**Kick-off: period-style kitchen tap with filtered water**

Kitchen fitters tell us that owners of period-style houses want filtered drinking water without a second tap on the sink. We will make a three-way kitchen mixer tap: hot, cold and filtered water from one fitting. The filter sits under the sink and isn't ours. Plan for 20,000 a year at a factory cost of 65 euros or less.

**Fitting**
- One 35 mm hole, in sinks and worktops up to 40 mm thick. Three hoses with M10 x 1 tails come up through it.
- The wall may be 100 mm behind the hole's centre. No handle may touch it.
- At most 310 mm high, to pass under a shelf.
- At most 3.2 kg, since one fitter holds it while clamping it.

**Use**
- Reach at least 200 mm, with 185 mm clear under the outlet. It swings over two bowls, through 180 degrees.
- One hand sets flow and heat together. Filtered water has its own control. No control needs more than 20 N.
- It survives a full 6 kg pan hung on the outlet, and a 100 N pull on a handle.
- Period look: bright metal, white handles.

**Water**
- Supply 1 to 5 bar, up to 80 °C. Tight at 6 bar when shut, and at 4 bar with the outlet blocked. Pressure-holding body proved at 25 bar.
- At 3 bar, at least 6 l/min mixed and 2 l/min filtered.
- Filtered and mixed water must not meet inside the tap.
- Wetted materials must pass the drinking-water leaching test.

**Service**
- Valves and aerator can be changed from above the deck with ordinary tools. The outlet takes M22 x 1 aerator parts.

Processes and suppliers are open.

---

**What the brief loads**

I take the 6 kg pan as 63 N. At a reach of 234 mm it puts 63 x 0.234 = 14.7 N m into the column and swivel. A 100 N pull at a lever's end, 166 mm above the deck, tips the tap with 16.6 N m. The blocked-outlet test lifts the spout: 0.4 MPa on a 22 mm bore is 152 N.

**Two waters, two hands' worth of control**

1. **A level barrel with a lever at each end.** Separate hot and cold valves would need two movements, so the right end holds a bought 35 mm mixing cartridge. The left end holds a bought G1/2 quarter-turn valve for filtered water. Standard valves serve the cost aim and can be replaced.

2. **The filter lever opens forward.** Its tip is 106 mm from the barrel's axis. Opening backward, it would pass the wall at 100 mm, so I buy the valve that shuts anticlockwise. The mixer lever swings 50 degrees each way and reaches 82 mm back.

3. **A ball joint look that clears itself.** The mixer lever tips 25 degrees. Its hub passes over a dome of 24.3 mm radius about the cartridge's pivot, with 0.8 mm of gap. The post leans up 12.5 degrees when shut, and the hub's socket leans with it, so the lever stands upright.

**Getting the outlet high but the tap low**

4. **A crooked spout.** A half-round swan neck at the brief's limits, 200 mm reach and 185 mm clear, stands about 185 + 23 + 100 + 9 = 317 mm high. That is too tall. A plain quarter bend of 38 mm radius on this column leaves 183 mm clear, which is too low without a longer column. So the tube runs level, rises at 30 degrees and turns down through 120 degrees. The outlet is 207 mm up and the top 277 mm.

**Keeping filtered water apart**

5. **A pipe inside the spout.** Two bores side by side in the column, 4 mm and 6.8 mm with 2 mm walls, need about 17 mm; the neck is 14.5 mm. An 8 x 4 mm silicone pipe on the axis fits, and its end nipple can turn in a small O-ring at the swivel's centre. Mixed water flows round it. The price is a ring only 1.25 mm wide in the 10.5 mm upper bore, with the area of a 6.8 mm hole.

6. **The streams meet in the air.** The pipe's outlet tip runs right through the aerator insert and its seal. Both end fittings snap against shoulders, so the tip is in place whenever the aerator is screwed on.

7. **The column stands 8.5 mm left of the pedestal.** That puts the filtered port close to the quarter-turn valve, so one short slanted drilling joins them.

**A swivel that carries a pan**

8. **Plastic bearings above and below the seals.** Two O-rings 3.8 mm apart would see 14.7 / 0.0038 = 3.9 kN, and brass would rub on brass. A split acetal bush and a guide ring stand 15.5 mm apart and take about 950 N each. That is 7 MPa on the bush and 13 MPa on the ring's inner face. The O-rings seal, and their drag holds the spout. One M5 grub screw in the rear half bush stops the 152 N of lift.

**One stud in a crowded hole**

9. Three hoses and an M8 stud fit within 33 mm. The stud is 12.5 mm off centre, so a pull to the right works on a short arm, the 8 mm from the stud to the pedestal's edge: 16.6 / 0.008 = 2.1 kN of clamp is needed. That takes about 0.2 x 8 x 2.1 = 3.4 N m on the nut, but the twist from a pull on the open filter lever raises it to 5.0 N m.

**Where the money goes**

10. **Zinc hubs and melamine grips, since the levers stay dry.** The hubs are hollow zinc die castings, which saves cost and mass. The grips are moulded white melamine; fired porcelain would look right but adds glazing and firing.

11. **A cast body.** A plain forging would leave the cartridge bore to cut from solid: 33 cm³, or 0.28 kg of brass. All three main axes lie in one plane, so the die needs one parting plane.

**Making**

- Body: lead-free brass CC768S, gravity die cast on sand cores, turned, drilled, tapped. Seats need machining stock.
- Column: lead-free brass CW724R, hot forged, turned, drilled from both ends.
- Spout tube: C260, 18 x 1.5 mm, mandrel bent. Its end is cut round to 17 mm for the nozzle.
- Nozzle, aerator ring and head finials: turned CW724R. Brazed sockets have 0.1 mm of gap on the diameter.
- Collar, lever finials, base ring, cover ring, dome, lock nut: turned CW617N, since they stay dry.
- Hubs: die cast with 1.5 degrees of draft, then drilled, tapped and broached.
- Nipple, tip and half bushes: moulded acetal. Hub plugs: moulded EPDM.
- Clamp plate: stamped from 6 mm steel, its hole drilled, since the steel round it is too narrow to punch. Gasket and base seal: stamped rubber and foam.
- Visible metal: polished, nickel and chrome plated, with threads and seats masked. Zinc is coppered first.
- Bought: both valves, the copper sealing ring, aerator insert, hoses, inner pipe, guide ring, O-rings, cushions, rods, stud, long nut and screws.

**Assembly**

1. Braze collar, tube, nozzle and finials to the column; leak test, polish and plate. Heat comes before any plastic.
2. Draw the inner pipe through with a cord. Push on and snap in the tip, then the nipple. Screw on the aerator.
3. Seat the cartridge, tighten the lock nut, screw on the dome by hand.
4. Fit the quarter-turn valve and its cover ring.
5. Lay the nipple's O-ring in the socket. Fit seals, guide ring and half bushes to the spigot, push the spout home and seat its grub screw.
6. Build the levers, fix them upright with the valves shut, and plug the screw holes.
7. Water test. Fit stud, hoses, base ring and base seal, then clamp the tap through the deck with gasket, plate and long nut, tightened to 5.0 N m.

**Check against the brief**

- Volume of 20,000 a year: not shown; cycle times and suppliers' capacity must be worked out. Cost of 65 euros: not costed; the zinc hubs, melamine grips and standard valves serve it, but parts, plating and assembly must be priced before release.
- 35 mm hole and three M10 x 1 hoses: met, within 33 mm.
- 40 mm deck: met, with 16 mm of stud still in the long nut.
- Wall at 100 mm: met, 82 mm at the worst lever position.
- Height, at most 310 mm: met, 277 mm. Reach, at least 200 mm: met, 234 mm. Clear height, at least 185 mm: met, 207 mm.
- Swing of 180 degrees: met; nothing stops the spout, and it passes about 70 mm above the levers.
- Mass: to be tested; I estimate 2.8 kg.
- One-hand mixing and a separate filter control: met.
- 20 N at a control: to be tested. A valve torque of 1.5 N m gives 14 N at the lever's end.
- Pan: to be tested. The worst bending stress is 68 MPa, in the column's neck.
- 100 N on a lever: not met yet, since the filter valve's spindle is too weak. The M8 rod alone would see about 300 MPa at its root, so I buy it in cold-worked stainless, class A2-70, which yields at 450 MPa. The stops inside the bought valves would take up to 10.6 N m, which is the greater doubt: their makers must confirm that torque, or the hubs need stops of their own, which aren't in the model yet. A pull along the barrel bends the filter valve's brass spindle as hard, with about 315 MPa at its 7 mm spline root. That is more than the 250 MPa or so at which common tap brass yields, so a stronger spindle is needed. A slanting pull on the open filter lever, whose end is 67 mm to the left of the pedestal's axis and 106 mm in front of it, so 125 mm away, also twists the tap on the deck with 12.5 N m. Only friction holds that, and it needs more than 2.1 kN of clamp, which at a coefficient of 0.2 on the pedestal's 20 mm radius holds 8.4 N m. The nut must be tightened to at least 5.0 N m, for 12.5 / (0.2 x 0.02) = 3.1 kN. The coefficient is a guess, nothing is left over, and the off-centre stud presses the pedestal unevenly, which lowers its grip. So a higher clamp force must be calculated, and the twist must be tried on a clamped tap. The same 3.1 kN bends the clamp plate across its hole. Each half bears on the deck about 14 mm from the stud's axis and the nut presses 3.5 mm from it, so 1550 x 0.0105 = 16.3 N m falls on 14 mm of steel. A plate 4 mm thick would see about 430 MPa, more than the 355 MPa at which S355 yields; at 6 mm it sees 190 MPa.
- Period look: met, with chromed metal and white grips.
- Pressure and 80 °C: to be tested. The swivel O-rings are squeezed 20%, and the socket's 3 mm wall sees about 9 MPa at 25 bar.
- Mixed flow: to be tested. I estimate 6.5 to 8 l/min, so the margin is thin; the ring round the inner pipe and the 5.5 mm riser cost flow. Their pressure losses must be summed before the bores are fixed.
- Filtered flow: to be tested; the narrowest bore is 3 mm.
- Separate streams: met by layout; the seals are to be tested.
- Leaching: to be tested, and the main risk. The filtered water touches brass in the body, and no wash is planned, so the usual leaded grades, CC754S and CW617N, would put lead in it. All wetted brass is therefore lead-free, in the bought valve and hoses too. It costs more, and casting, machining and brazing must be tried.
- Service from above and M22 x 1 outlet: met, though the outlet tip needs a two-way insert. The lock nut has a 30 mm hexagon and the quarter-turn valve a 17 mm one, and the aerator ring turns by hand.

design.py (build123d, millimetres) builds the pieces and their assembly, and ends with product, the parts list, where each made piece names the folder of its shop programs. Its other words: bodies: what moves as one, the first standing still; joins: how the copies of a body hold; joints: a tree, each at 0 in the pose drawn; holds_by: the pair that keeps a setting, or hand, or load; order: each copy with the way it comes from, and how far; show: about six seconds of the product at work; stands: false if it is held, hung or bolted down; mounted: what a wall, door or bench holds; in_place: wound, tied or threaded where it sits; yearly: how many are made in a year; spec: the ratings, loads, sizes and flows of such a product. Part 1 of 2:

FILE: design.py
"""Traditional three-way kitchen mixer tap: mixing lever on the right, filtered-water lever on the left."""
from math import cos, hypot, radians, sin, tan

from build123d import *


PLAY, BRAZE_GAP = 0.2, 0.1  # on the diameter of a loose seat and of a brazed one
MOUTH = 0.5  # lead-in chamfer
RELIEF_W, RELIEF_DEPTH, RELIEF_OVER = 2, 0.8, 0.4  # relief behind a 1 mm pitch; an inside one is that much over the thread

# Body. Its origin is where the axes of barrel and pedestal cross.
AXIS_HEIGHT = 60  # barrel axis above the deck
BARREL_D, BARREL_LEFT, BARREL_RIGHT = 48, -30, 50
PEDESTAL_D, PEDESTAL_BLEND = 41, 3
REGISTER_D, REGISTER_H = 38, 3  # centres the base ring
WELL_D, WELL_TOP = 34, -36  # hollow of the pedestal, for a 35 mm deck hole
SWIVEL_X = -8.5  # the column stands to the left of the pedestal
NECK_D, NECK_BLEND, NECK_TOP = 28, 2.5, 27
SOCKET_OUTER_D, SOCKET_RIM_D, SOCKET_TOP = 31.5, 29.5, 40
SOCKET_D, SOCKET_FLOOR = 22, 16.5
BUSH_SEAT_D, BUSH_SEAT_DEPTH = 23.5, 8.2  # wider than the O-rings, so that they pass the screw's hole untouched
LEAD_IN = 30  # degrees, wherever an O-ring enters a bore

# Mixing cartridge, 35 mm, and its seat
CARTRIDGE_D, CARTRIDGE_SHOULDER = 35, 24
CARTRIDGE_COLLAR_D, CARTRIDGE_TOP, CARTRIDGE_PIVOT = 26, 35, 30
POST, POST_SOCKET, POST_REACH = 8, 8.1, 27  # square post, the hub's socket, and its length from the pivot
PORT_D, PORT_CIRCLE, PORT_SEAL_PROUD = 7, 8.75, 0.8  # the seals' squeeze is drawn half into each face
PEG_D, PEG_L, PEG_DRILLED, PEG_SIDE, PEG_BELOW = 4, 3, 3.5, 11.2, 6.5
LIFT, SWING = 25, 100
CARTRIDGE_FLOOR, CARTRIDGE_BORE = 16, 35.3
PIVOT_X = CARTRIDGE_FLOOR + CARTRIDGE_PIVOT
NUT_X = CARTRIDGE_FLOOR + CARTRIDGE_SHOULDER
NUT_THREAD, NUT_PITCH, NUT_L = 38, 1.5, 16  # M38 x 1.5; the dome screws on what stands out of the barrel
NUT_BORE, NUT_CHAMFER = 26.6, 1
NUT_AF, NUT_CORNERS, NUT_HEX_L = 30, 33.5, 4.5  # the hexagon stands clear of the barrel, for a 30 mm spanner
DOME_R, HUB_GAP = 24.3, 0.8  # a ball about the pivot; its foot is nearly a cylinder, for the hand that turns it
DOME_H, DOME_MOUTH, DOME_BORE, DOME_THREAD_L, DOME_RELIEF_W = 15, 29.5, 34.3, 8.5, 2.5
DOME_INSIDE = [(DOME_BORE / 2, DOME_THREAD_L), (DOME_BORE / 2, 11.5), (DOME_MOUTH / 2, 13.7)]

# Quarter-turn valve, G1/2, and its seat
VALVE_THREAD, VALVE_PITCH, VALVE_THREAD_L = 20.955, 1.814, 9
VALVE_DOWN, VALVE_UP, VALVE_CAGE_D, VALVE_PORT = 21, 30, 18.2, 10
VALVE_SEAL_D, VALVE_SEAL_DEPTH = 15.6, 2.5
SPLINE_D, SPLINE_TEETH, SPLINE_L = 8, 20, 11.5
SPLINE_GROOVE_D, SPLINE_GROOVE_W, SPLINE_GROOVE_Z = 6.6, 4.2, 24.5  # for the hub's grub screw
VALVE_FACE = -34
VALVE_SEAT = VALVE_FACE + VALVE_DOWN
VALVE_RING_D, VALVE_RING_T = 26, 1.5  # sealing ring DIN 7603
CHAMBER_D, CHAMBER_L, VALVE_INLET_D, VALVE_INLET_L = 26, 11, 11, 4
COVER_THREAD, COVER_BOSS_END, COVER_L, SEAM = 40, -37, 14.5, 0.3  # M40 x 1

# Waterways. What is under mains pressure keeps 3 mm of wall to the mixed way.
MAINS_AT = [(2, -9), (2, 9)]  # cold and hot hoses
FILTER_AT, STUD_AT = (SWIVEL_X, 0), (12.5, 0)
MAINS_D, FILTER_D, MIXED_D = 6, 4, 5.5
INLET_DEPTH, OUTLET_MOUTH_L = 12.5, 5  # the inlets stop short of the mixed riser, and the outlet narrows to pass the mains risers
MIXED_X = SWIVEL_X + 8
HOSE_THREAD, HOSE_TAIL, HOSE_THREAD_DEPTH, HOSE_DRILL_DEPTH = 10, 11, 13, 15  # M10 x 1
HOSE_SEAL_D, HOSE_SEAL_DEPTH, HOSE_MOUTH_D = 10.5, 5, 11.2
LINK_D, LINK_SLOPE, LINK_Z, LINK_L = 3.2, 20, 10.9, 4  # from the valve's chamber, outside its seat, to the nipple's port
NIPPLE_PORT_D, NIPPLE_PORT_DEPTH = 5.5, 7
NIPPLE_SEAL_D, NIPPLE_SEAL_DEPTH = 7.4, 2.1

# Base ring and deck clamp
BASE_D, BASE_H, BASE_EDGE = 50, 5, 0.6
BASE_GROOVE_D, BASE_GROOVE_H = 45, BASE_H - REGISTER_H
BASE_SEAL_D, BASE_SEAL_BORE, BASE_SEAL_T = 44.5, 35, 3  # ring and pedestal both press it on the deck, to 2
DECK = 30  # the clamp takes up to 40
STUD_D, STUD_PITCH, STUD_L, STUD_DEPTH = 8, 1.25, 100, 12
STUD_DRILL, STUD_TAPPED, STUD_DRILLED = 6.8, 14, 16
PLATE_T, GASKET_T, PLATE_HOLE = 6, 2, 8.5
HORSESHOE = [(27, 26, 25), (-18, 26, 5), (-18, 15, 5), (14, 15, 5.5), (2.5, 0, 7)]  # half its outline: x, y, radius
LONG_NUT_AF, LONG_NUT_L = 13, 24
HOSE_D, HOSE_L = 10.5, STUD_L - STUD_DEPTH  # only the tap's end of each hose is drawn
FERRULE_D, FERRULE_L, HOSE_GROOVE_D, HOSE_GROOVE_W = 11, 24, 8.1, 2
DECK_Z = HOSE_L - WELL_TOP - AXIS_HEIGHT  # the deck's top face, above the ends of stud and hoses
AXIS_Z = DECK_Z + AXIS_HEIGHT

# Column, from the underside of its foot. A corner is (r, z), or (r, z, radius) if it is rounded.
CREASE = 0.8  # radius in the creases between balls and beads
FLANGE_D, FLANGE_T = 28.5, 0.8  # of the swivel bush
FOOT_Z = AXIS_Z + SOCKET_TOP + FLANGE_T
HEAD_D, HEAD_Z = 32, 143.5
HEAD_FLAT, COLLAR_FLAT = 14.5, 11.5  # seats of finials and collar, from the head's centre
BALUSTER = [(14.5, 0), (14.5, 3.5, 1.5), (5.5, 15.5, 24), (10, 29.5, CREASE), (12.5, 29.5, 1.5), (12.5, 33, 1.5), (10.5, 34, CREASE),
            (14.5, 43.5, 33), (7.25, 93, 150), (7.25, 120, 30), (12, 128.5, 1), (12, 130, 0.5), (8, 130)]
COLUMN_BORE, LOWER_BORE, LOWER_BORE_TOP = 10.5, 12, 66
CORNER_D, CORNER_L, CORNER_AT = 12, 3, (0, -4.5, -3.1)  # a cone from the head's centre that breaks the edge under the inner pipe

# Swivel. The spigot runs in the bush and on the guide ring, and touches no brass.
SPIGOT_D, SPIGOT_L = SOCKET_D - 0.4, 22.9
JOURNAL_D, JOURNAL_L = 16.5, 8.8  # the shoulder below it bears the water's lift on the bush's end
BUSH_PLAY, BUSH_SPLIT, POCKET_DEPTH = 0.1, 0.7, 2.6  # two like halves; the screw seats in the rear one's pocket
SEAL_GROOVE_D, SEAL_GROOVE_W, SEAL_GROOVES = 18.8, 2.6, (-11.8, -15.6)
GUIDE_GROOVE_D, GUIDE_GROOVE_W, GUIDE_Z = 18.9, 4, -19.9  # for a piston guide ring, ISO 10766
KEEP_SCREW_D, KEEP_SCREW_L, KEEP_Z = 5, 6, -5.2

# Head finials, collar, spout and nozzle
FINIAL_BALL_D, FINIAL_BALL_Z, FINIAL_SPIGOT_L = 14, 10, 5
FINIAL_BEAD = [(7, 0, 1), (7, 3, 1.5), (4.5, 3, CREASE), (4.5, 8)]
COLLAR_L = 18.5
COLLAR = [(11, 0), (11, 2.5, CREASE), (10, 3.5, CREASE), (13, 9.5, 11), (10.5, 15, CREASE), (12, 16, 0.5), (12, COLLAR_L, 0.5)]
TUBE_D, TUBE_WALL, TUBE_START = 18, 1.5, 6.5
TUBE_END_D = 17  # cut round after bending, for the nozzle's socket
REACH, CROOK_ANGLE, KINK_R, CROOK_R, CROOK_RISE = 234, 30, 30, 38, 23.5
NOZZLE_DROP = 33.5  # underside of the bell's bead below the head's centre; nozzle, bell and aerator are measured from there
NOZZLE_H, NOZZLE_SOCKET, BELL_TOP, BELL_BOTTOM = 19, 5, 13, -4
NOZZLE = [(12, BELL_TOP), (12, 13.5), (9.5, 16.5, 6), (9.5, NOZZLE_H)]
BELL = [(13.25, BELL_BOTTOM, 0.5), (13.25, 0, CREASE), (18, 0, 3), (18, 6.5, 2.5), (14.5, 6.5, CREASE), (14.5, BELL_TOP, 0.5)]  # the aerator ring, turned by hand
AERATOR_THREAD, NOZZLE_END, NOZZLE_BORE = 22, 6.5, 13  # M22 x 1 spout end, EN 246
RING_BORE, RING_LIP = 18.2, 1
INSERT_D, INSERT_H, INSERT_WASHER_T = 19.6, 8, 1.8
INSERT_BORE, INSERT_SEAL_D, INSERT_SEAL_W, INSERT_SEAL_Z = 6.4, 8.4, 2, 5  # its own seal lies in a groove

# Inner pipe and its two end fittings. Each fitting has a spoked rim that snaps against a shoulder.
PIPE_D, PIPE_BORE, PIPE_BEND_R, PIPE_CORNER = 8, 4, 18, (1, 3.3)  # silicone, thick enough to stay open under the mixed water
TAIL_D, TAIL_BARB_D, TAIL_NOSE_D, TAIL_L, TAIL_BORE, BORE_DRAFT = 5, 5.8, 3.9, 8, 3, 0.6
SEAT_D, CATCH_D, CATCH_W = 15, 16, 1.5
FITTING_HUB_D, FITTING_WALL, FITTING_RIM_H, GATE_FLAT = 7, 1.2, 3, 7
BARB, BARB_W, BARB_H, RIM_SLIT = 0.35, 4, 1.2, 1  # on the rim, which is slit through each barb
NIPPLE_D, NIPPLE_L, NIPPLE_SEAT_DEPTH = 5, 4, 7
TIP_D, TIP_MOUTH, TIP_SEAT_DEPTH = 6, 4.2, 4.5  # the tip runs right through the aerator

# Levers. A hub's origin is the middle of its rim, with x pointing outward.
HUB_BALL_D, HUB_BALL_X = 45, 12
HUB_PIVOT = 10  # the cartridge's pivot behind the rim
HUB_ROOM_D, HUB_BOSS_D, HUB_CORE_D, HUB_CORE_END, HUB_DRAFT = 38, 17, 7.2, 30.5, 1.5
MIXER_BOSS, MIXER_BOSS_Z, CHIP_ROOM = 5.5, 4, 1.5  # the mixer hub's boss: its mouth, its height, room behind the socket
MIXER_RIM_X, FILTER_RIM_X = PIVOT_X + HUB_PIVOT, BARREL_LEFT - COVER_L - 1
LEVER_X, LEVER_NECK_D, LEVER_NECK_TOP, LEVER_NECK_BLEND = 21.5, 12, 26, 4
ROD_D, ROD_PITCH, ROD_L, ROD_DEPTH = 8, 1.25, 75, 12
ROD_DRILL, ROD_TAPPED, ROD_DRILLED = 6.8, 14, 16  # in hub and finial
PAD_W, PAD_Z, LUG_W, LUG_REACH = 11, 15, 6, 11.5
SCREW_D, SCREW_L = 4, 8
PLUG_D, PLUG_OVER, PLUG_L, PLUG_AT = 6, 0.4, 5, 21.8  # its end swells behind the hub's wall
MIXER_SCREW = 24  # along the socket, from the pivot
CUSHION_D, CUSHION_T, CUSHION_SUNK = 12, 1, 0.8
GRIP_L, GRIP_FOOT_D, GRIP_D, GRIP_TOP_D, GRIP_BELLY = 50, 12, 20, 16, 30
GRIP_BORE, GRIP_MOUTH = 8.3, 8.9
KNOB_BASE = [(8, 0), (8, 1.5, 0.5), (6.5, 1.5, CREASE), (6.5, 6)]
KNOB_BALLS = [(10, 19), (22.5, 12)]  # height and diameter

UP = (Align.CENTER, Align.CENTER, Align.MIN)
DOWN = (Align.CENTER, Align.CENTER, Align.MAX)
SHUT = LIFT / 2  # the post leans up by this much when the mixer is shut
FILTER_BOSS = FILTER_RIM_X - (VALVE_FACE - VALVE_UP + SPLINE_L)
FILTER_SCREW = FILTER_RIM_X - (VALVE_FACE - SPLINE_GROOVE_Z) + HUB_PIVOT
OUTLET_Z = -PORT_CIRCLE
INLETS = [(side * PORT_CIRCLE * cos(radians(30)), PORT_CIRCLE * sin(radians(30))) for side in (-1, 1)]
KEEP_SCREW_Z = SOCKET_TOP + FLANGE_T + KEEP_Z
CROOK_Z = CROOK_RISE - CROOK_R  # the crook's centre, from the head's
TUBE_END = NOZZLE_H - NOZZLE_SOCKET - NOZZLE_DROP
INSERT_Z = BELL_BOTTOM + RING_LIP
INSERT_TOP = INSERT_Z + INSERT_H
TIP_Z = NOZZLE_END + TIP_SEAT_DEPTH
PLENUM = SOCKET_TOP + FLANGE_T - SPIGOT_L - SOCKET_FLOOR  # between the spigot's end and the socket's floor
OUTLET_DEPTH = CARTRIDGE_FLOOR - MIXED_X + 1


def turned(corners, balls=(), bore=0):
    """A half section, closed along its bore and revolved about z; balls (z, d) are blended on."""
    corners = [(bore / 2, corners[0][1]), *corners, (bore / 2, corners[-1][1])]
    with BuildPart() as part:
        with BuildSketch(Plane.XZ) as half:
            with BuildLine():
                FilletPolyline([c[:2] for c in corners], radius=[c[2] if len(c) > 2 else 0 for c in corners], close=True)
            make_face()
            for z, d in balls:
                with Locations(Location((0, z), 180)):
                    Circle(d / 2)
                split(bisect_by=Plane.YZ)
                fillet(half.vertices().filter_by(lambda v: v.X > 1 and abs(hypot(v.X, v.Y - z) - d / 2) < 1e-4), CREASE)
        revolve(axis=Axis.Z)
    return part.part


def drilled(d, depth, angle=140):
    """The room that a drill leaves, down from the origin."""
    point = d / 2 / tan(radians(angle / 2))
    with BuildPart() as hole:
        Cylinder(d / 2, depth, align=DOWN)
        with Locations((0, 0, -depth)):
            Cone(0, d / 2, point, align=DOWN)
    return hole.part


def tube(d, bore, length):
    with BuildPart() as part:
        Cylinder(d / 2, length, align=UP)
        Hole(bore / 2)
    return part.part


def threaded_end(d, length):
    """An outside thread down from the origin: its chamfer, its blank and its relief."""
    major, minor = d / 2, d / 2 - RELIEF_DEPTH
    return turned([(minor, -length), (minor, RELIEF_W - length), (major, RELIEF_W - length), (major, -RELIEF_DEPTH), (minor, 0)])


def lead_in(d):
    """A countersink of that mouth for an O-ring, down from the origin."""
    return turned([(0.5, (0.5 - d / 2) / tan(radians(LEAD_IN))), (d / 2, 0)])


def fitting_seat(depth):
    """The room for a fitting's rim, up from the origin: lead-in, bore, and the barbs' groove under the shoulder."""
    return turned([(SEAT_D / 2 + MOUTH, 0), (SEAT_D / 2, 2 * MOUTH), (SEAT_D / 2, depth - CATCH_W), (CATCH_D / 2, depth - CATCH_W), (CATCH_D / 2, depth)])


def make_body_outside():
    with BuildPart() as body:
        with BuildSketch(Plane.YZ.offset(BARREL_LEFT)):
            Circle(BARREL_D / 2)
        extrude(amount=BARREL_RIGHT - BARREL_LEFT)
        Cylinder(PEDESTAL_D / 2, AXIS_HEIGHT - BASE_H, align=DOWN)
        fillet(body.edges(Select.NEW), PEDESTAL_BLEND)
        with Locations((SWIVEL_X, 0, 0)):
            Cylinder(NECK_D / 2, NECK_TOP, align=UP)
        fillet(body.edges(Select.NEW), NECK_BLEND)
        with BuildSketch(Plane.XZ.shift_origin((SWIVEL_X, 0, 0))):  # the bellied socket
            with BuildLine():
                belly = ThreePointArc((NECK_D / 2, NECK_TOP), (SOCKET_OUTER_D / 2, (NECK_TOP + SOCKET_TOP) / 2), (SOCKET_RIM_D / 2, SOCKET_TOP))
                Polyline(belly @ 1, (0, SOCKET_TOP), (0, NECK_TOP), belly @ 0)
            make_face()
        revolve(axis=Axis((SWIVEL_X, 0, 0), (0, 0, 1)))
    return body.part


def make_body():
    right, left = Plane.YZ.offset(BARREL_RIGHT), Plane((VALVE_FACE, 0, 0), (0, 1, 0), (-1, 0, 0))
    floor, well = Plane.YZ.offset(CARTRIDGE_FLOOR), Plane((0, 0, WELL_TOP), (1, 0, 0), (0, 0, -1))
    with BuildPart() as body:
        add(make_body_outside())
        with Locations(left.offset(VALVE_FACE - COVER_BOSS_END)):  # threaded boss for the cover ring
            add(threaded_end(COVER_THREAD, BARREL_LEFT - COVER_BOSS_END))
        with Locations((0, 0, BASE_H - AXIS_HEIGHT)):
            Cylinder(REGISTER_D / 2, REGISTER_H, align=DOWN)
        with Locations(well):
            Cylinder(WELL_D / 2, AXIS_HEIGHT, align=UP, mode=Mode.SUBTRACT)

        with Locations(right):  # cartridge bore, thread and relief
            Cylinder(CARTRIDGE_BORE / 2, BARREL_RIGHT - CARTRIDGE_FLOOR, align=DOWN, mode=Mode.SUBTRACT)
            Cylinder(NUT_THREAD / 2, BARREL_RIGHT - NUT_X, align=DOWN, mode=Mode.SUBTRACT)
        with Locations(Plane.YZ.offset(NUT_X)):
            Cylinder((NUT_THREAD + RELIEF_OVER) / 2, 2 * NUT_PITCH, mode=Mode.SUBTRACT)
        with Locations(floor):
            with Locations(*INLETS):
                add(drilled(PORT_D, INLET_DEPTH), mode=Mode.SUBTRACT)
            with Locations((0, OUTLET_Z)):
                add(drilled(PORT_D, OUTLET_MOUTH_L), mode=Mode.SUBTRACT)
                add(drilled(MAINS_D, OUTLET_DEPTH), mode=Mode.SUBTRACT)
            with Locations((-PEG_SIDE, -PEG_BELOW), (PEG_SIDE, -PEG_BELOW)):
                add(drilled(PEG_D + PLAY, PEG_DRILLED), mode=Mode.SUBTRACT)

        with Locations(left):  # G1/2 port: seat of the sealing ring, thread, chamber and inlet
            with Locations((0, 0, -VALVE_RING_T)):
                Cylinder((VALVE_RING_D + PLAY) / 2, VALVE_DOWN, align=UP, mode=Mode.SUBTRACT)
            Cylinder(VALVE_THREAD / 2, VALVE_DOWN, align=DOWN, mode=Mode.SUBTRACT)
            with Locations((0, 0, -VALVE_DOWN)):
                Cylinder(CHAMBER_D / 2, CHAMBER_L, align=UP, mode=Mode.SUBTRACT)
            add(drilled(VALVE_INLET_D, VALVE_DOWN + VALVE_INLET_L), mode=Mode.SUBTRACT)
        with Locations(Location((VALVE_SEAT, 0, LINK_Z), (0, -90 - LINK_SLOPE, 0))):
            Cylinder(LINK_D / 2, 2 * LINK_L, mode=Mode.SUBTRACT)

        with Locations((SWIVEL_X, 0, SOCKET_TOP)):  # swivel socket and the nipple's port
            Cylinder(SOCKET_D / 2, SOCKET_TOP - SOCKET_FLOOR, align=DOWN, mode=Mode.SUBTRACT)
            Cylinder(BUSH_SEAT_D / 2, BUSH_SEAT_DEPTH, align=DOWN, mode=Mode.SUBTRACT)
            add(lead_in(BUSH_SEAT_D + MOUTH), mode=Mode.SUBTRACT)
            with Locations((0, 0, -BUSH_SEAT_DEPTH)):
                add(lead_in(BUSH_SEAT_D), mode=Mode.SUBTRACT)
        with Locations((SWIVEL_X, 0, SOCKET_FLOOR)):
            Cylinder(NIPPLE_SEAL_D / 2, NIPPLE_SEAL_DEPTH, align=DOWN, mode=Mode.SUBTRACT)
            add(drilled(NIPPLE_PORT_D, NIPPLE_PORT_DEPTH), mode=Mode.SUBTRACT)
        with Locations((MIXED_X, 0, SOCKET_FLOOR)):
            add(drilled(MIXED_D, SOCKET_FLOOR - OUTLET_Z), mode=Mode.SUBTRACT)
        with Locations(Location((SWIVEL_X, 0, KEEP_SCREW_Z), (-90, 0, 0))):  # M5 at the back
            Cylinder(KEEP_SCREW_D / 2, SOCKET_OUTER_D, align=UP, mode=Mode.SUBTRACT)

        with Locations(well):  # M10 x 1 hose ports, risers and the stud's hole
            with Locations(*MAINS_AT, FILTER_AT):
                Cylinder(HOSE_SEAL_D / 2, HOSE_SEAL_DEPTH, align=DOWN, mode=Mode.SUBTRACT)
                add(lead_in(HOSE_MOUTH_D), mode=Mode.SUBTRACT)
                Cylinder(HOSE_THREAD / 2, HOSE_THREAD_DEPTH, align=DOWN, mode=Mode.SUBTRACT)
                add(drilled(HOSE_THREAD - 1, HOSE_DRILL_DEPTH), mode=Mode.SUBTRACT)
            with Locations(*MAINS_AT):
                add(drilled(MAINS_D, INLETS[0][1] - WELL_TOP), mode=Mode.SUBTRACT)
            with Locations(FILTER_AT):
                add(drilled(FILTER_D, -WELL_TOP), mode=Mode.SUBTRACT)
            with Locations(STUD_AT):
                Cylinder(STUD_D / 2, STUD_TAPPED, align=DOWN, mode=Mode.SUBTRACT)
                add(drilled(STUD_DRILL, STUD_DRILLED), mode=Mode.SUBTRACT)
    return body.part

def make_base_ring():
    with BuildPart() as ring:
        add(tube(BASE_D, REGISTER_D + PLAY, BASE_H))
        fillet(ring.edges().group_by(Axis.Z)[-1].sort_by(SortBy.RADIUS)[-1], BASE_EDGE)
        Cylinder(BASE_GROOVE_D / 2, BASE_GROOVE_H, align=UP, mode=Mode.SUBTRACT)
    return ring.part


def make_cover_ring():
    with BuildPart() as ring:
        add(tube(BARREL_D, COVER_THREAD, COVER_L))
        chamfer(ring.edges().group_by(Axis.Z)[0].sort_by(SortBy.RADIUS)[-1], SEAM)
    return ring.part


def make_lock_nut():
    with BuildPart() as nut:
        Cylinder(NUT_THREAD / 2, NUT_L, align=UP)
        chamfer(nut.edges().filter_by(GeomType.CIRCLE), NUT_CHAMFER)
        with BuildSketch(Plane.XY.offset(NUT_L)):
            RegularPolygon(NUT_AF / 2, 6, major_radius=False)
            Circle(NUT_CORNERS / 2, mode=Mode.INTERSECT)
        extrude(amount=NUT_HEX_L)
        Hole(NUT_BORE / 2)
    return nut.part

def make_dome():
    with BuildPart() as dome:
        with Locations((0, 0, PIVOT_X - BARREL_RIGHT)):
            Sphere(DOME_R)
        Cylinder(DOME_R, DOME_H, align=UP, mode=Mode.INTERSECT)
        Cylinder(NUT_THREAD / 2, DOME_THREAD_L, align=UP, mode=Mode.SUBTRACT)
        with Locations((0, 0, DOME_THREAD_L)):  # thread relief
            Cylinder((NUT_THREAD + RELIEF_OVER) / 2, DOME_RELIEF_W, align=DOWN, mode=Mode.SUBTRACT)
        add(turned([*DOME_INSIDE, (DOME_MOUTH / 2, DOME_H)]), mode=Mode.SUBTRACT)
    return dome.part


def spigot_grooves():
    """Diameter, width and middle of the grooves for bush, O-rings and guide ring."""
    return [(JOURNAL_D, JOURNAL_L, -JOURNAL_L / 2), *[(SEAL_GROOVE_D, SEAL_GROOVE_W, z) for z in SEAL_GROOVES], (GUIDE_GROOVE_D, GUIDE_GROOVE_W, GUIDE_Z)]


def make_column_turned():
    with BuildPart() as column:
        add(turned(BALUSTER + [(8, HEAD_Z)], [(HEAD_Z, HEAD_D)]))
        split(bisect_by=Plane.XY.offset(HEAD_Z + HEAD_FLAT), keep=Keep.BOTTOM)
        Cylinder(SPIGOT_D / 2, SPIGOT_L, align=DOWN)
        chamfer(column.edges().group_by(Axis.Z)[0], MOUTH)
        for d, width, z in spigot_grooves():
            with Locations((0, 0, z - width / 2)):
                add(tube(SOCKET_D, d, width), mode=Mode.SUBTRACT)
        Hole(COLUMN_BORE / 2)
        with Locations((0, 0, -SPIGOT_L)):
            add(drilled(LOWER_BORE, SPIGOT_L + LOWER_BORE_TOP), rotation=(180, 0, 0), mode=Mode.SUBTRACT)
            add(fitting_seat(NIPPLE_SEAT_DEPTH), mode=Mode.SUBTRACT)
    return column.part


def make_column():
    front, back = Plane.XZ.shift_origin((0, 0, HEAD_Z)), Plane((0, 0, HEAD_Z), (1, 0, 0), (0, 1, 0))
    with BuildPart() as column:
        add(make_column_turned())
        with Locations(front.offset(COLLAR_FLAT), back.offset(HEAD_FLAT)):
            Cylinder(COLLAR_FLAT, HEAD_D, align=UP, mode=Mode.SUBTRACT)
        with Locations(back.offset(HEAD_FLAT)):  # the rear finial's hole is blind
            Cylinder(COLUMN_BORE / 2, FINIAL_SPIGOT_L + MOUTH, align=DOWN, mode=Mode.SUBTRACT)
        with Locations(front):  # waterway
            Cylinder(TUBE_D / 2 - TUBE_WALL, HEAD_D, align=UP, mode=Mode.SUBTRACT)
        with Locations(front.offset(TUBE_START)):  # the tube's socket
            Cylinder((TUBE_D + BRAZE_GAP) / 2, HEAD_D, align=UP, mode=Mode.SUBTRACT)
        with Locations(CORNER_AT), Locations(front):
            Cone(CORNER_D / 2, CORNER_D / 2 - CORNER_L, CORNER_L, align=UP, mode=Mode.SUBTRACT)
    return column.part


def make_swivel_bush():
    """The rear half, down from the column's foot."""
    bore, outside = (JOURNAL_D + BUSH_PLAY) / 2, (BUSH_SEAT_D - BUSH_PLAY) / 2
    with BuildPart() as bush:
        add(turned([(outside, BUSH_PLAY - JOURNAL_L), (outside, -FLANGE_T), (FLANGE_D / 2, -FLANGE_T), (FLANGE_D / 2, 0)]))
        Cone(bore + JOURNAL_L * tan(radians(BORE_DRAFT)), bore, JOURNAL_L, align=DOWN, mode=Mode.SUBTRACT)
        split(bisect_by=Plane.XZ.offset(-BUSH_SPLIT / 2), keep=Keep.BOTTOM)
        with Locations(pocket_floor()):
            Cylinder((KEEP_SCREW_D + BUSH_PLAY) / 2, 2 * POCKET_DEPTH, align=UP, mode=Mode.SUBTRACT)
    return bush.part


def pocket_floor():
    """Where the swivel screw's tip seats, with z along the screw."""
    return Location((0, BUSH_SEAT_D / 2 - POCKET_DEPTH, KEEP_Z), (-90, 0, 0))


def make_head_finial():
    spigot = (COLUMN_BORE - BRAZE_GAP) / 2
    return turned([(spigot, -FINIAL_SPIGOT_L), (spigot, 0), *FINIAL_BEAD], [(FINIAL_BALL_Z, FINIAL_BALL_D)])


def make_collar():
    return turned(COLLAR, bore=TUBE_D + BRAZE_GAP)


def spout_corners():
    """Where the spout's straights meet, as (y, z) from the head's centre: the kink and the crook."""
    crook = CROOK_Z + CROOK_R * tan(radians(45 + CROOK_ANGLE / 2))
    return (crook / tan(radians(CROOK_ANGLE)) - REACH, 0), (-REACH, crook)


def swept(points, radii, d, bore):
    with BuildPart() as part:
        with BuildLine(Plane.YZ) as path:
            FilletPolyline(points, radius=radii)
        start, heading = (Vector(0, *p) for p in points[:2])
        with BuildSketch(Plane(start, z_dir=heading - start)):
            Circle(d / 2)
            Circle(bore / 2, mode=Mode.SUBTRACT)
        sweep(path=path.line)
    return part.part


def make_spout_tube():
    with BuildPart() as spout:
        add(swept([(-TUBE_START, 0), *spout_corners(), (-REACH, TUBE_END)], [KINK_R, CROOK_R], TUBE_D, TUBE_D - 2 * TUBE_WALL))
        with Locations((0, -REACH, TUBE_END)):
            add(tube(2 * TUBE_D, TUBE_END_D, NOZZLE_SOCKET), mode=Mode.SUBTRACT)
    return spout.part


def make_nozzle():
    with BuildPart() as nozzle:
        add(turned(NOZZLE))
        with Locations((0, 0, NOZZLE_END)):
            add(threaded_end(AERATOR_THREAD, BELL_TOP - NOZZLE_END), rotation=(180, 0, 0))
            add(fitting_seat(TIP_SEAT_DEPTH), mode=Mode.SUBTRACT)
        Hole(NOZZLE_BORE / 2)
        with Locations((0, 0, NOZZLE_H)):
            Cylinder((TUBE_END_D + BRAZE_GAP) / 2, NOZZLE_SOCKET, align=DOWN, mode=Mode.SUBTRACT)
    return nozzle.part


def make_aerator_ring():
    with BuildPart() as ring:
        add(turned(BELL, bore=RING_BORE))
        with Locations((0, 0, INSERT_Z)):
            Cylinder((INSERT_D + PLAY) / 2, INSERT_H, align=UP, mode=Mode.SUBTRACT)
        with Locations((0, 0, NOZZLE_END)):  # thread and relief
            Cylinder(AERATOR_THREAD / 2, BELL_TOP, align=UP, mode=Mode.SUBTRACT)
            Cylinder((AERATOR_THREAD + RELIEF_OVER) / 2, RELIEF_W, align=DOWN, mode=Mode.SUBTRACT)
    return ring.part


def tail():
    """Half section of a tail that the inner pipe is pushed over; its nose is smaller than the pipe's bore."""
    return [(TAIL_D / 2, 0), (TAIL_D / 2, TAIL_L / 2 - 0.3), (TAIL_BARB_D / 2, TAIL_L / 2), (TAIL_D / 2, TAIL_L - 1), (TAIL_NOSE_D / 2, TAIL_L)]


def make_fitting(hub_l, stem_d, stem_l, mouth):
    """An end fitting, from the face that meets its seat's shoulder: the tail above, and below a hub and a stem that seals in an O-ring."""
    end, rim = -hub_l - stem_l, (SEAT_D - PLAY / 2) / 2
    with BuildPart() as fitting:
        add(turned([(stem_d / 2 - 0.4, end), (stem_d / 2, end + 1.1), (stem_d / 2, -hub_l), (FITTING_HUB_D / 2 - 0.15, -hub_l), (FITTING_HUB_D / 2, 0), *tail()]))
        add(turned([(mouth / 2, end), (TAIL_BORE / 2, 0), (TAIL_BORE / 2 + TAIL_L * tan(radians(BORE_DRAFT)), TAIL_L)]), mode=Mode.SUBTRACT)
        with BuildSketch():  # a rim on three spokes: mixed water passes between them
            Circle(rim)
            Circle(rim - FITTING_WALL, mode=Mode.SUBTRACT)
            with PolarLocations((SEAT_D + TAIL_BORE) / 4, 3, start_angle=60):
                Rectangle((SEAT_D - TAIL_BORE) / 2 - FITTING_WALL, FITTING_WALL)
            split(bisect_by=Plane.YZ.offset(-GATE_FLAT))  # keeps the gate's mark off the seat
        extrude(amount=-FITTING_RIM_H)
        with BuildSketch():  # barbs, midway between the spokes
            with PolarLocations(rim, 3):
                Rectangle(FITTING_WALL, BARB_W)
            Circle(SEAT_D / 2 + BARB, mode=Mode.INTERSECT)
        extrude(amount=-BARB_H)
        with PolarLocations(rim, 3):  # slits: each half barb stands on the end of a spring arm
            Box(3 * FITTING_WALL, RIM_SLIT, FITTING_RIM_H, align=DOWN, mode=Mode.SUBTRACT)
    return fitting.part


def make_outlet_tip():
    return make_fitting(TIP_Z - INSERT_TOP - PLAY, TIP_D, INSERT_H + PLAY, TIP_MOUTH)


def make_nipple():
    return make_fitting(NIPPLE_SEAT_DEPTH + PLENUM - PLAY, NIPPLE_D, NIPPLE_L, TAIL_BORE + 0.3)


def make_inner_pipe():
    start, end = NIPPLE_SEAT_DEPTH - SPIGOT_L - HEAD_Z, TIP_Z - NOZZLE_DROP
    return swept([(0, start), PIPE_CORNER, *spout_corners(), (-REACH, end)], [PIPE_BEND_R, KINK_R, CROOK_R], PIPE_D, PIPE_BORE)


def socket_plane(tilt, along):
    """Square to a hub's socket, that far from the pivot; z runs into the hub, and y up."""
    return Plane((-HUB_PIVOT, 0, 0), (0, 1, 0), (cos(radians(tilt)), 0, sin(radians(tilt)))).offset(along)


def make_hub_outside():
    with BuildPart() as hub:
        with BuildSketch():
            with BuildLine():
                ball = CenterArc((HUB_BALL_X, 0), HUB_BALL_D / 2, 0, 92)
                skirt = TangentArc(ball @ 1, (1, BARREL_D / 2), tangent=ball % 1)
                Polyline(skirt @ 1, (0, BARREL_D / 2), (0, 0), ball @ 0)
            make_face()
        revolve(axis=Axis.X)
        with Locations((LEVER_X, 0, 0)):
            Cylinder(LEVER_NECK_D / 2, LEVER_NECK_TOP, align=UP, rotation=(0, 0, 180))
        fillet(hub.edges(Select.NEW), LEVER_NECK_BLEND)
    return hub.part


def make_hub_room(mouth, height, screw):
    """What the slide forms: the hollow, less the boss, the screw's lug and the pad under the lever."""
    draft, boss = tan(radians(HUB_DRAFT)), Plane((mouth, 0, height), (0, 1, 0), (1, 0, 0))
    with BuildPart() as room:
        with Locations(Plane.YZ.offset(HUB_BALL_X)):
            Sphere(HUB_ROOM_D / 2, arc_size1=0, align=UP)
            Cone(HUB_ROOM_D / 2 + HUB_BALL_X * draft, HUB_ROOM_D / 2, HUB_BALL_X, align=DOWN)
        with Locations(Plane.YZ.offset(-HUB_PIVOT)):  # clears the dome
            Sphere(DOME_R + HUB_GAP)
        split(bisect_by=Plane.YZ)
        with Locations(boss):
            Cone(HUB_BOSS_D / 2, HUB_BOSS_D / 2 + HUB_ROOM_D * draft, HUB_ROOM_D, align=UP, mode=Mode.SUBTRACT)
        with BuildSketch(Plane.YZ.offset(screw.origin.X - LUG_W / 2)):
            with Locations((screw.z_dir.Y * LUG_REACH / 2, screw.origin.Z)):
                Rectangle(LUG_REACH, LUG_W)
        extrude(amount=HUB_ROOM_D - LUG_W, taper=-HUB_DRAFT, mode=Mode.SUBTRACT)
        with BuildSketch(Plane.YZ.offset(LEVER_X - PAD_W / 2)):
            with Locations((0, PAD_Z - height)):
                Rectangle(PAD_W, ROD_DEPTH, align=(Align.CENTER, Align.MIN))
        extrude(amount=HUB_ROOM_D / 2, taper=-HUB_DRAFT, mode=Mode.SUBTRACT)
        with Locations(boss):
            add(turned([(HUB_CORE_D / 2, 0), (HUB_CORE_D / 2 - (HUB_CORE_END - mouth) * draft, HUB_CORE_END - mouth, 1)]))
    return room.part


def make_hub(mouth, height, screw):
    with BuildPart() as hub:
        add(make_hub_outside())
        add(make_hub_room(mouth, height, screw), mode=Mode.SUBTRACT)
        with Locations((LEVER_X, 0, LEVER_NECK_TOP)):
            Cylinder(ROD_D / 2, ROD_TAPPED, align=DOWN, mode=Mode.SUBTRACT)
            add(drilled(ROD_DRILL, ROD_DRILLED, 118), mode=Mode.SUBTRACT)
        with Locations(screw):
            Cylinder(SCREW_D / 2, HUB_BALL_D, align=UP, mode=Mode.SUBTRACT)
            with Locations((0, 0, LUG_REACH + 1)):
                Cylinder(PLUG_D / 2, HUB_BALL_D, align=UP, mode=Mode.SUBTRACT)
    return hub.part


def screw_plane(tilt, along, back):
    """On the socket's axis, with z along the grub screw, which comes from behind the tap."""
    return Plane(socket_plane(tilt, along).origin, (1, 0, 0), (0, back, 0))


def make_mixer_hub():
    with BuildPart() as hub:
        add(make_hub(MIXER_BOSS, MIXER_BOSS_Z, screw_plane(SHUT, MIXER_SCREW, 1)))
        with Locations(socket_plane(SHUT, POST_REACH)):  # socket for the 8 mm square post
            Box(POST_SOCKET, POST_SOCKET, POST_REACH, align=DOWN, mode=Mode.SUBTRACT)
            add(drilled(POST, CHIP_ROOM, 118), rotation=(180, 0, 0), mode=Mode.SUBTRACT)
    return hub.part


def spline_outline():
    """Socket for the valve's 8 mm spline of 20 teeth, as (x, y) corners."""
    step, root, tip = 360 / SPLINE_TEETH, SPLINE_D / 2 + 0.05, SPLINE_D / 2 - 0.4
    return [(r * cos(radians(k * step + a)), r * sin(radians(k * step + a))) for k in range(SPLINE_TEETH) for r, a in ((root, -4), (tip, 0), (root, 4))]


def make_filter_hub():
    with BuildPart() as hub:
        add(make_hub(FILTER_BOSS, 0, screw_plane(0, FILTER_SCREW, -1)))
        with BuildSketch(Plane.YZ.offset(FILTER_BOSS)):
            Polygon(*spline_outline(), align=None)
        extrude(amount=SPLINE_L, mode=Mode.SUBTRACT)
    return hub.part


def make_plug():
    with BuildPart() as plug:
        Cylinder((PLUG_D + PLUG_OVER) / 2, PLUG_L, align=DOWN)
        fillet(plug.edges().filter_by(GeomType.CIRCLE), 0.5)
        with Locations((0, 0, -PLUG_L)):  # hollow, so that its skirt gives
            Cone(PLUG_D / 3, PLUG_D / 3 - 0.2, PLUG_L - 1, align=UP, mode=Mode.SUBTRACT)
    return plug.part


def make_grip():
    with BuildPart() as grip:
        with BuildSketch(Plane.XZ):
            with BuildLine():
                TangentArc((GRIP_D / 2, GRIP_BELLY), (GRIP_FOOT_D / 2, 0), tangent=(0, -1))
                TangentArc((GRIP_D / 2, GRIP_BELLY), (GRIP_TOP_D / 2, GRIP_L), tangent=(0, 1))
                Polyline((GRIP_TOP_D / 2, GRIP_L), (GRIP_MOUTH / 2, GRIP_L), (GRIP_BORE / 2, GRIP_BELLY), (GRIP_MOUTH / 2, 0), (GRIP_FOOT_D / 2, 0))
            make_face()
        revolve(axis=Axis.Z)
    return grip.part


def make_lever_finial():
    with BuildPart() as finial:
        add(turned(KNOB_BASE, KNOB_BALLS))
        Cylinder((CUSHION_D + PLAY) / 2, CUSHION_SUNK, align=UP, mode=Mode.SUBTRACT)
        Cylinder(ROD_D / 2, ROD_TAPPED, align=UP, mode=Mode.SUBTRACT)
        add(drilled(ROD_DRILL, ROD_DRILLED), rotation=(180, 0, 0), mode=Mode.SUBTRACT)
    return finial.part


def horseshoe_outline():
    return HORSESHOE + [(x, -y, r) for x, y, r in HORSESHOE[-2::-1]]


def horseshoe(thickness):
    with BuildPart() as part:
        with BuildSketch():
            with BuildLine():
                FilletPolyline([c[:2] for c in horseshoe_outline()], radius=[c[2] for c in horseshoe_outline()], close=True)
            make_face()
            with Locations(STUD_AT):
                Circle(PLATE_HOLE / 2, mode=Mode.SUBTRACT)
        extrude(amount=thickness)
    return part.part


def make_clamp_plate():
    return horseshoe(PLATE_T)


def make_clamp_gasket():
    return horseshoe(GASKET_T)


def make_base_seal():
    return tube(BASE_SEAL_D, BASE_SEAL_BORE, BASE_SEAL_T)


# Bought parts


def make_aerator_insert():
    with BuildPart() as insert:
        add(tube(INSERT_D, INSERT_BORE, INSERT_H))
        with Locations((0, 0, INSERT_H)):
            add(lead_in(INSERT_BORE + 2 * MOUTH), mode=Mode.SUBTRACT)
        with Locations((0, 0, INSERT_SEAL_Z)):
            Cylinder(INSERT_SEAL_D / 2, INSERT_SEAL_W, mode=Mode.SUBTRACT)
        with BuildSketch():  # the honeycomb that straightens the stream
            with Locations(*[p for p in HexLocations(1.15, 15, 15).local_locations if INSERT_SEAL_D / 2 + 1 < p.position.length < INSERT_D / 2 - 2]):
                RegularPolygon(0.85, 6, major_radius=False)
        extrude(amount=INSERT_H, mode=Mode.SUBTRACT)
    return insert.part


def make_guide_ring():
    with BuildPart() as ring:
        Cylinder((SOCKET_D - 0.05) / 2, GUIDE_GROOVE_W - PLAY)
        Hole(GUIDE_GROOVE_D / 2)
        Box(1, SOCKET_D, GUIDE_GROOVE_W, align=(Align.CENTER, Align.MIN, Align.CENTER), mode=Mode.SUBTRACT)  # its split
    return ring.part

def make_cartridge_body():
    with BuildPart() as body:
        Cylinder(CARTRIDGE_D / 2, CARTRIDGE_SHOULDER, align=UP)
        Cylinder(CARTRIDGE_COLLAR_D / 2, CARTRIDGE_TOP, align=UP)
        chamfer(body.edges().group_by(Axis.Z)[-1], 0.6)
        with Locations((0, 0, CARTRIDGE_TOP)):  # the carrier's seat
            Cylinder(CARTRIDGE_COLLAR_D / 2 - 1.8, 9, align=DOWN, mode=Mode.SUBTRACT)
        with PolarLocations(PORT_CIRCLE, 3, start_angle=90):
            Cylinder(PORT_D / 2, 4, align=UP, mode=Mode.SUBTRACT)
            Cylinder(PORT_D / 2 + 1.5, 2, align=UP, mode=Mode.SUBTRACT)
        with Locations((-PEG_SIDE, PEG_BELOW), (PEG_SIDE, PEG_BELOW)):
            Cylinder(PEG_D / 2, PEG_L, align=DOWN)
    return body.part


def make_cartridge_seals():
    with BuildPart() as seals:
        with BuildSketch(Plane.XY.offset(-PORT_SEAL_PROUD)):  # they stand proud, to be pressed on the floor
            with PolarLocations(PORT_CIRCLE, 3, start_angle=90):
                Circle(PORT_D / 2 + 1.42)
                Circle(PORT_D / 2, mode=Mode.SUBTRACT)
        extrude(amount=2.75)
    return seals.part


def make_cartridge_carrier():
    with BuildPart() as carrier:
        with Locations((0, 0, CARTRIDGE_TOP - 0.3)):
            Cylinder(CARTRIDGE_COLLAR_D / 2 - 1.9, 8.6, align=DOWN)
            Box(POST + 0.2, POST + 3, 20, mode=Mode.SUBTRACT)  # the slot in which the post rocks
        with Locations((0, 0, CARTRIDGE_PIVOT)):
            Cylinder(1.55, CARTRIDGE_COLLAR_D - 6, rotation=(0, 90, 0), mode=Mode.SUBTRACT)
    return carrier.part


def make_cartridge_post():
    with BuildPart() as post:
        with Locations((0, 0, CARTRIDGE_PIVOT + POST_REACH)):
            Box(POST, POST, POST_REACH + 2.5, align=DOWN)
        chamfer(post.edges().group_by(Axis.Z)[-1], 0.7)
        with Locations((0, 0, CARTRIDGE_PIVOT)):
            Cylinder(1.5, CARTRIDGE_COLLAR_D - 6.4, rotation=(0, 90, 0))  # its pivot pin
    return post.part

def make_valve_body():
    with BuildPart() as body:
        Cylinder(VALVE_CAGE_D / 2, VALVE_DOWN - 1, align=DOWN)
        with Locations((0, 0, -VALVE_THREAD_L - 1)):  # windows where the water leaves, behind the ceramic discs
            Box(VALVE_PORT, 2 * VALVE_CAGE_D, 4.5, align=DOWN, mode=Mode.SUBTRACT)
        with Locations((0, 0, -VALVE_DOWN)):
            Cylinder(VALVE_PORT / 2, VALVE_SEAL_DEPTH + 2, align=UP, mode=Mode.SUBTRACT)
            Cylinder(VALVE_SEAL_D / 2 + 0.1, VALVE_SEAL_DEPTH, align=UP, mode=Mode.SUBTRACT)
        Cylinder(VALVE_THREAD / 2, VALVE_THREAD_L, align=DOWN)
        Cylinder(12, 2.5, align=UP)  # flange
        with BuildSketch(Plane.XY.offset(2.5)):
            RegularPolygon(17 / 2, 6, major_radius=False)
        extrude(amount=6)
        Cylinder(SPLINE_D / 2 + 2.2, VALVE_UP - SPLINE_L - 2, align=UP)
        add(spindle_blank(0.1), mode=Mode.SUBTRACT)
    return body.part


def spindle_blank(play=0):
    """The valve's spindle, with the head that keeps it in and drives the disc."""
    r, head = SPLINE_D / 2 + play, SPLINE_D * 0.75 + play
    return turned([(head, -7.5 - play), (head, play - 5), (r, play - 5), (r, VALVE_UP)])


def make_valve_spindle():
    with BuildPart() as spindle:
        add(spindle_blank())
        with BuildSketch(Plane.XY.offset(VALVE_UP)):  # the gaps between the spline's teeth
            with PolarLocations(SPLINE_D / 2 + 0.1, SPLINE_TEETH):
                Polygon((-0.6, 0), (0.1, -0.45), (0.1, 0.45), align=None)
        extrude(amount=-SPLINE_L, mode=Mode.SUBTRACT)
        with Locations((0, 0, SPLINE_GROOVE_Z - SPLINE_GROOVE_W / 2)):
            add(tube(2 * SPLINE_D, SPLINE_GROOVE_D, SPLINE_GROOVE_W), mode=Mode.SUBTRACT)
    return spindle.part


def make_hose():
    with BuildPart() as hose:
        neck = (HOSE_SEAL_D - PLAY) / 2
        add(turned([(HOSE_D / 2, -HOSE_L), (HOSE_D / 2, -FERRULE_L), (FERRULE_D / 2, -FERRULE_L), (FERRULE_D / 2, 0), (neck, 0), (neck, HOSE_SEAL_DEPTH - MOUTH),
                    (HOSE_THREAD / 2, HOSE_SEAL_DEPTH - MOUTH), (HOSE_THREAD / 2, HOSE_TAIL)], bore=MAINS_D))
        with Locations((0, 0, HOSE_SEAL_DEPTH / 2 - HOSE_GROOVE_W / 2)):
            add(tube(HOSE_SEAL_D, HOSE_GROOVE_D, HOSE_GROOVE_W), mode=Mode.SUBTRACT)
        with BuildSketch():
            RegularPolygon((FERRULE_D + PLAY) / 2, 6, major_radius=False, rotation=30)
            Circle(MAINS_D / 2, mode=Mode.SUBTRACT)
        extrude(amount=-6)
    return hose.part


def make_long_nut():
    with BuildPart() as nut:
        with BuildSketch():
            RegularPolygon(LONG_NUT_AF / 2, 6, major_radius=False)
            Circle(STUD_D / 2, mode=Mode.SUBTRACT)
        extrude(amount=LONG_NUT_L)
    return nut.part


def rod(d, length):
    with BuildPart() as part:
        Cylinder(d / 2, length, align=DOWN)
        chamfer(part.edges().group_by(Axis.Z)[0], d / 10)
    return part.part


def grub_screw(d, length):
    with BuildPart() as screw:
        add(rod(d, length))
        with BuildSketch():
            RegularPolygon(d / 4, 6, major_radius=False)
        extrude(amount=-d / 2, mode=Mode.SUBTRACT)
    return screw.part


def flat_seal(d, bore, room):
    """As it is before fitting: a fifth taller than its room."""
    return Pos(0, 0, -room / 10) * tube(d, bore, 1.2 * room)


def o_ring(bore, cord):
    return Torus((bore + cord) / 2, cord / 2)


if __name__ == "__main__":
    deck, axis = Pos(0, 0, DECK_Z), Pos(0, 0, AXIS_Z)
    cartridge = axis * Plane((CARTRIDGE_FLOOR, 0, 0), (0, -1, 0), (1, 0, 0)).location
    valve = axis * Pos(VALVE_FACE, 0, 0) * Rot(0, -90, 0)
    foot = Pos(SWIVEL_X, 0, FOOT_Z)
    head = foot * Pos(0, 0, HEAD_Z)
    nozzle = head * Pos(0, -REACH, -NOZZLE_DROP)
    hubs = [axis * Pos(MIXER_RIM_X, 0, 0), axis * Pos(FILTER_RIM_X, 0, 0) * Rot(0, 0, 180)]
    necks = [hub * Pos(LEVER_X, 0, LEVER_NECK_TOP) for hub in hubs]
    screws = [hubs[0] * screw_plane(SHUT, MIXER_SCREW, 1).location, hubs[1] * screw_plane(0, FILTER_SCREW, -1).location]
    ports = [axis * Pos(x, y, WELL_TOP) for x, y in (*MAINS_AT, FILTER_AT)]
    clamp = deck * Pos(0, 0, -DECK - GASKET_T - PLATE_T)
    finial, grip, knob, plug, hose = make_head_finial(), make_grip(), make_lever_finial(), make_plug(), make_hose()
    assembly = Compound(children=[
        axis * make_body(),  # Body-1
        deck * make_base_ring(),  # Base ring-1
        deck * make_base_seal(),  # Base seal-1
        cartridge * make_cartridge_body(),  # Cartridge body-1
        cartridge * Pos(0, 0, PORT_SEAL_PROUD / 2) * make_cartridge_seals(),  # Cartridge seals-1
        cartridge * make_cartridge_carrier(),  # Cartridge carrier-1
        cartridge * Pos(0, 0, CARTRIDGE_PIVOT) * Rot(SHUT, 0, 0) * Pos(0, 0, -CARTRIDGE_PIVOT) * make_cartridge_post(),  # Cartridge post-1
        cartridge * Pos(0, 0, CARTRIDGE_SHOULDER) * make_lock_nut(),  # Lock nut-1
        axis * Pos(BARREL_RIGHT, 0, 0) * Rot(0, 90, 0) * make_dome(),  # Dome-1
        valve * make_valve_body(),  # Valve body-1
        valve * make_valve_spindle(),  # Valve spindle-1
        valve * Pos(0, 0, -VALVE_DOWN) * flat_seal(VALVE_SEAL_D, VALVE_PORT, VALVE_SEAL_DEPTH),  # Valve seal-1
        valve * Pos(0, 0, -VALVE_RING_T) * tube(VALVE_RING_D, 21.2, VALVE_RING_T),  # Valve sealing ring-1
        axis * Pos(BARREL_LEFT, 0, 0) * Rot(0, -90, 0) * make_cover_ring(),  # Cover ring-1
        foot * make_column(),  # Column-1
        *[foot * Rot(0, 0, turn) * make_swivel_bush() for turn in (0, 180)],  # Swivel bush
        foot * Pos(0, 0, GUIDE_Z) * make_guide_ring(),  # Guide ring-1
        *[foot * Pos(0, 0, z) * o_ring(18, 2) for z in SEAL_GROOVES],  # Swivel O-ring
        foot * pocket_floor() * Pos(0, 0, KEEP_SCREW_L) * grub_screw(KEEP_SCREW_D, KEEP_SCREW_L),  # Swivel screw with thread lock-1
        *[head * Rot(turn, 0, 0) * Pos(0, 0, HEAD_FLAT) * finial for turn in (0, -90)],  # Head finial
        head * Rot(90, 0, 0) * Pos(0, 0, COLLAR_FLAT) * make_collar(),  # Collar-1
        head * make_spout_tube(),  # Spout tube-1
        head * make_inner_pipe(),  # Inner pipe-1
        foot * Pos(0, 0, NIPPLE_SEAT_DEPTH - SPIGOT_L) * make_nipple(),  # Nipple-1
        axis * Pos(SWIVEL_X, 0, SOCKET_FLOOR - NIPPLE_SEAL_DEPTH / 2) * o_ring(5, 1.5),  # Nipple O-ring-1
        nozzle * make_nozzle(),  # Nozzle-1
        nozzle * make_aerator_ring(),  # Aerator ring-1
        nozzle * Pos(0, 0, INSERT_Z) * make_aerator_insert(),  # Aerator insert-1
        nozzle * Pos(0, 0, INSERT_TOP) * tube(AERATOR_THREAD - 1.4, INSERT_D - 3.2, INSERT_WASHER_T),  # Aerator washer-1
        nozzle * Pos(0, 0, TIP_Z) * make_outlet_tip(),  # Outlet tip-1
        nozzle * Pos(0, 0, INSERT_Z + INSERT_SEAL_Z) * o_ring(TIP_D, 1.5),  # Aerator seal-1
        hubs[0] * make_mixer_hub(),  # Mixer hub-1
        hubs[1] * make_filter_hub(),  # Filter hub-1
        *[screw * Pos(0, 0, d / 2 + SCREW_L) * grub_screw(SCREW_D, SCREW_L) for screw, d in zip(screws, (POST, SPLINE_GROOVE_D))],  # Hub screw with thread lock
        *[screw * Pos(0, 0, PLUG_AT) * plug for screw in screws],  # Hub plug
        *[neck * Pos(0, 0, ROD_L - ROD_DEPTH) * rod(ROD_D, ROD_L) for neck in necks],  # Lever rod with thread lock
        *[neck * Pos(0, 0, z) * tube(CUSHION_D, ROD_D + PLAY, CUSHION_T) for neck in necks for z in (0, CUSHION_T + GRIP_L)],  # Grip cushion
        *[neck * Pos(0, 0, CUSHION_T) * grip for neck in necks],  # Grip
        *[neck * Pos(0, 0, 2 * CUSHION_T + GRIP_L - CUSHION_SUNK) * knob for neck in necks],  # Lever finial
        *[port * hose for port in ports],  # Hose
        *[port * Pos(0, 0, HOSE_SEAL_DEPTH / 2) * o_ring(8, 1.5) for port in ports],  # Hose O-ring
        axis * Pos(*STUD_AT, WELL_TOP + STUD_DEPTH) * rod(STUD_D, STUD_L),  # Stud-1
        clamp * Pos(0, 0, PLATE_T) * make_clamp_gasket(),  # Clamp gasket-1
        clamp * make_clamp_plate(),  # Clamp plate-1
        clamp * Pos(*STUD_AT, -LONG_NUT_L) * make_long_nut(),  # Long nut-1
    ])


def thread(male, d, pitch, start, end):
    return {"male": male, "d": d, "pitch": pitch, "from": list(start), "to": list(end)}


def z_thread(male, d, pitch, start, end):
    return [thread(male, d, pitch, (0, 0, start), (0, 0, end))]


def made(folder, material="brass CW617N", finish="chrome", **more):
    return {"folder": folder, "material": material, "finish": finish, **more}


def bought(name, material, finish, **more):
    return {"bought": name, "material": material, "finish": finish, **more}


def put(*copies, way, travel):
    return {"put": list(copies), "from": way, "travel": travel}


def lever(n, hub):
    return [hub, f"Lever rod with thread lock-{n}", f"Grip cushion-{2 * n - 1}", f"Grip-{n}", f"Grip cushion-{2 * n}", f"Lever finial-{n}"]


CARTRIDGE = "mixer ceramic cartridge 35 mm, post 8 square"
VALVE = "quarter-turn ceramic disc valve G1/2, shuts anticlockwise, 10 bar, lead-free brass, solid splined spindle for a grub screw"  # the hub has no cap for an end screw
AERATOR = "two-way tap aerator insert for M22x1, 8 L/min at 3 bar, with washer and captive seal for a 6 mm centre tube"
ABOVE, BELOW, LEFT, RIGHT, FRONT, BACK = [0, 0, 1], [0, 0, -1], [-1, 0, 0], [1, 0, 0], [0, -1, 0], [0, 1, 0]
LEVERS = {"mixer lever": lever(1, "Mixer hub-1"), "filter lever": lever(2, "Filter hub-1")}
OUTLET_HEIGHT = FOOT_Z + HEAD_Z - NOZZLE_DROP

product = {
    "name": "Traditional three-way kitchen mixer tap",
    "yearly": 20000,
    "pieces": {
        "Body": made("body", "brass CC768S", threads=[  # wetted brass is lead-free
            thread(False, NUT_THREAD, NUT_PITCH, (NUT_X, 0, 0), (BARREL_RIGHT, 0, 0)), thread(True, COVER_THREAD, 1, (COVER_BOSS_END, 0, 0), (BARREL_LEFT, 0, 0)),
            thread(False, STUD_D, STUD_PITCH, (*STUD_AT, WELL_TOP), (*STUD_AT, WELL_TOP + STUD_DEPTH))]),
        "Base ring": made("base_ring"),
        "Cover ring": made("cover_ring", threads=z_thread(False, COVER_THREAD, 1, 0, COVER_L)),
        "Lock nut": made("lock_nut", finish="brass", threads=z_thread(True, NUT_THREAD, NUT_PITCH, 0, NUT_L)),
        "Dome": made("dome", threads=z_thread(False, NUT_THREAD, NUT_PITCH, 0, DOME_THREAD_L)),
        "Column": made("column", "brass CW724R"),
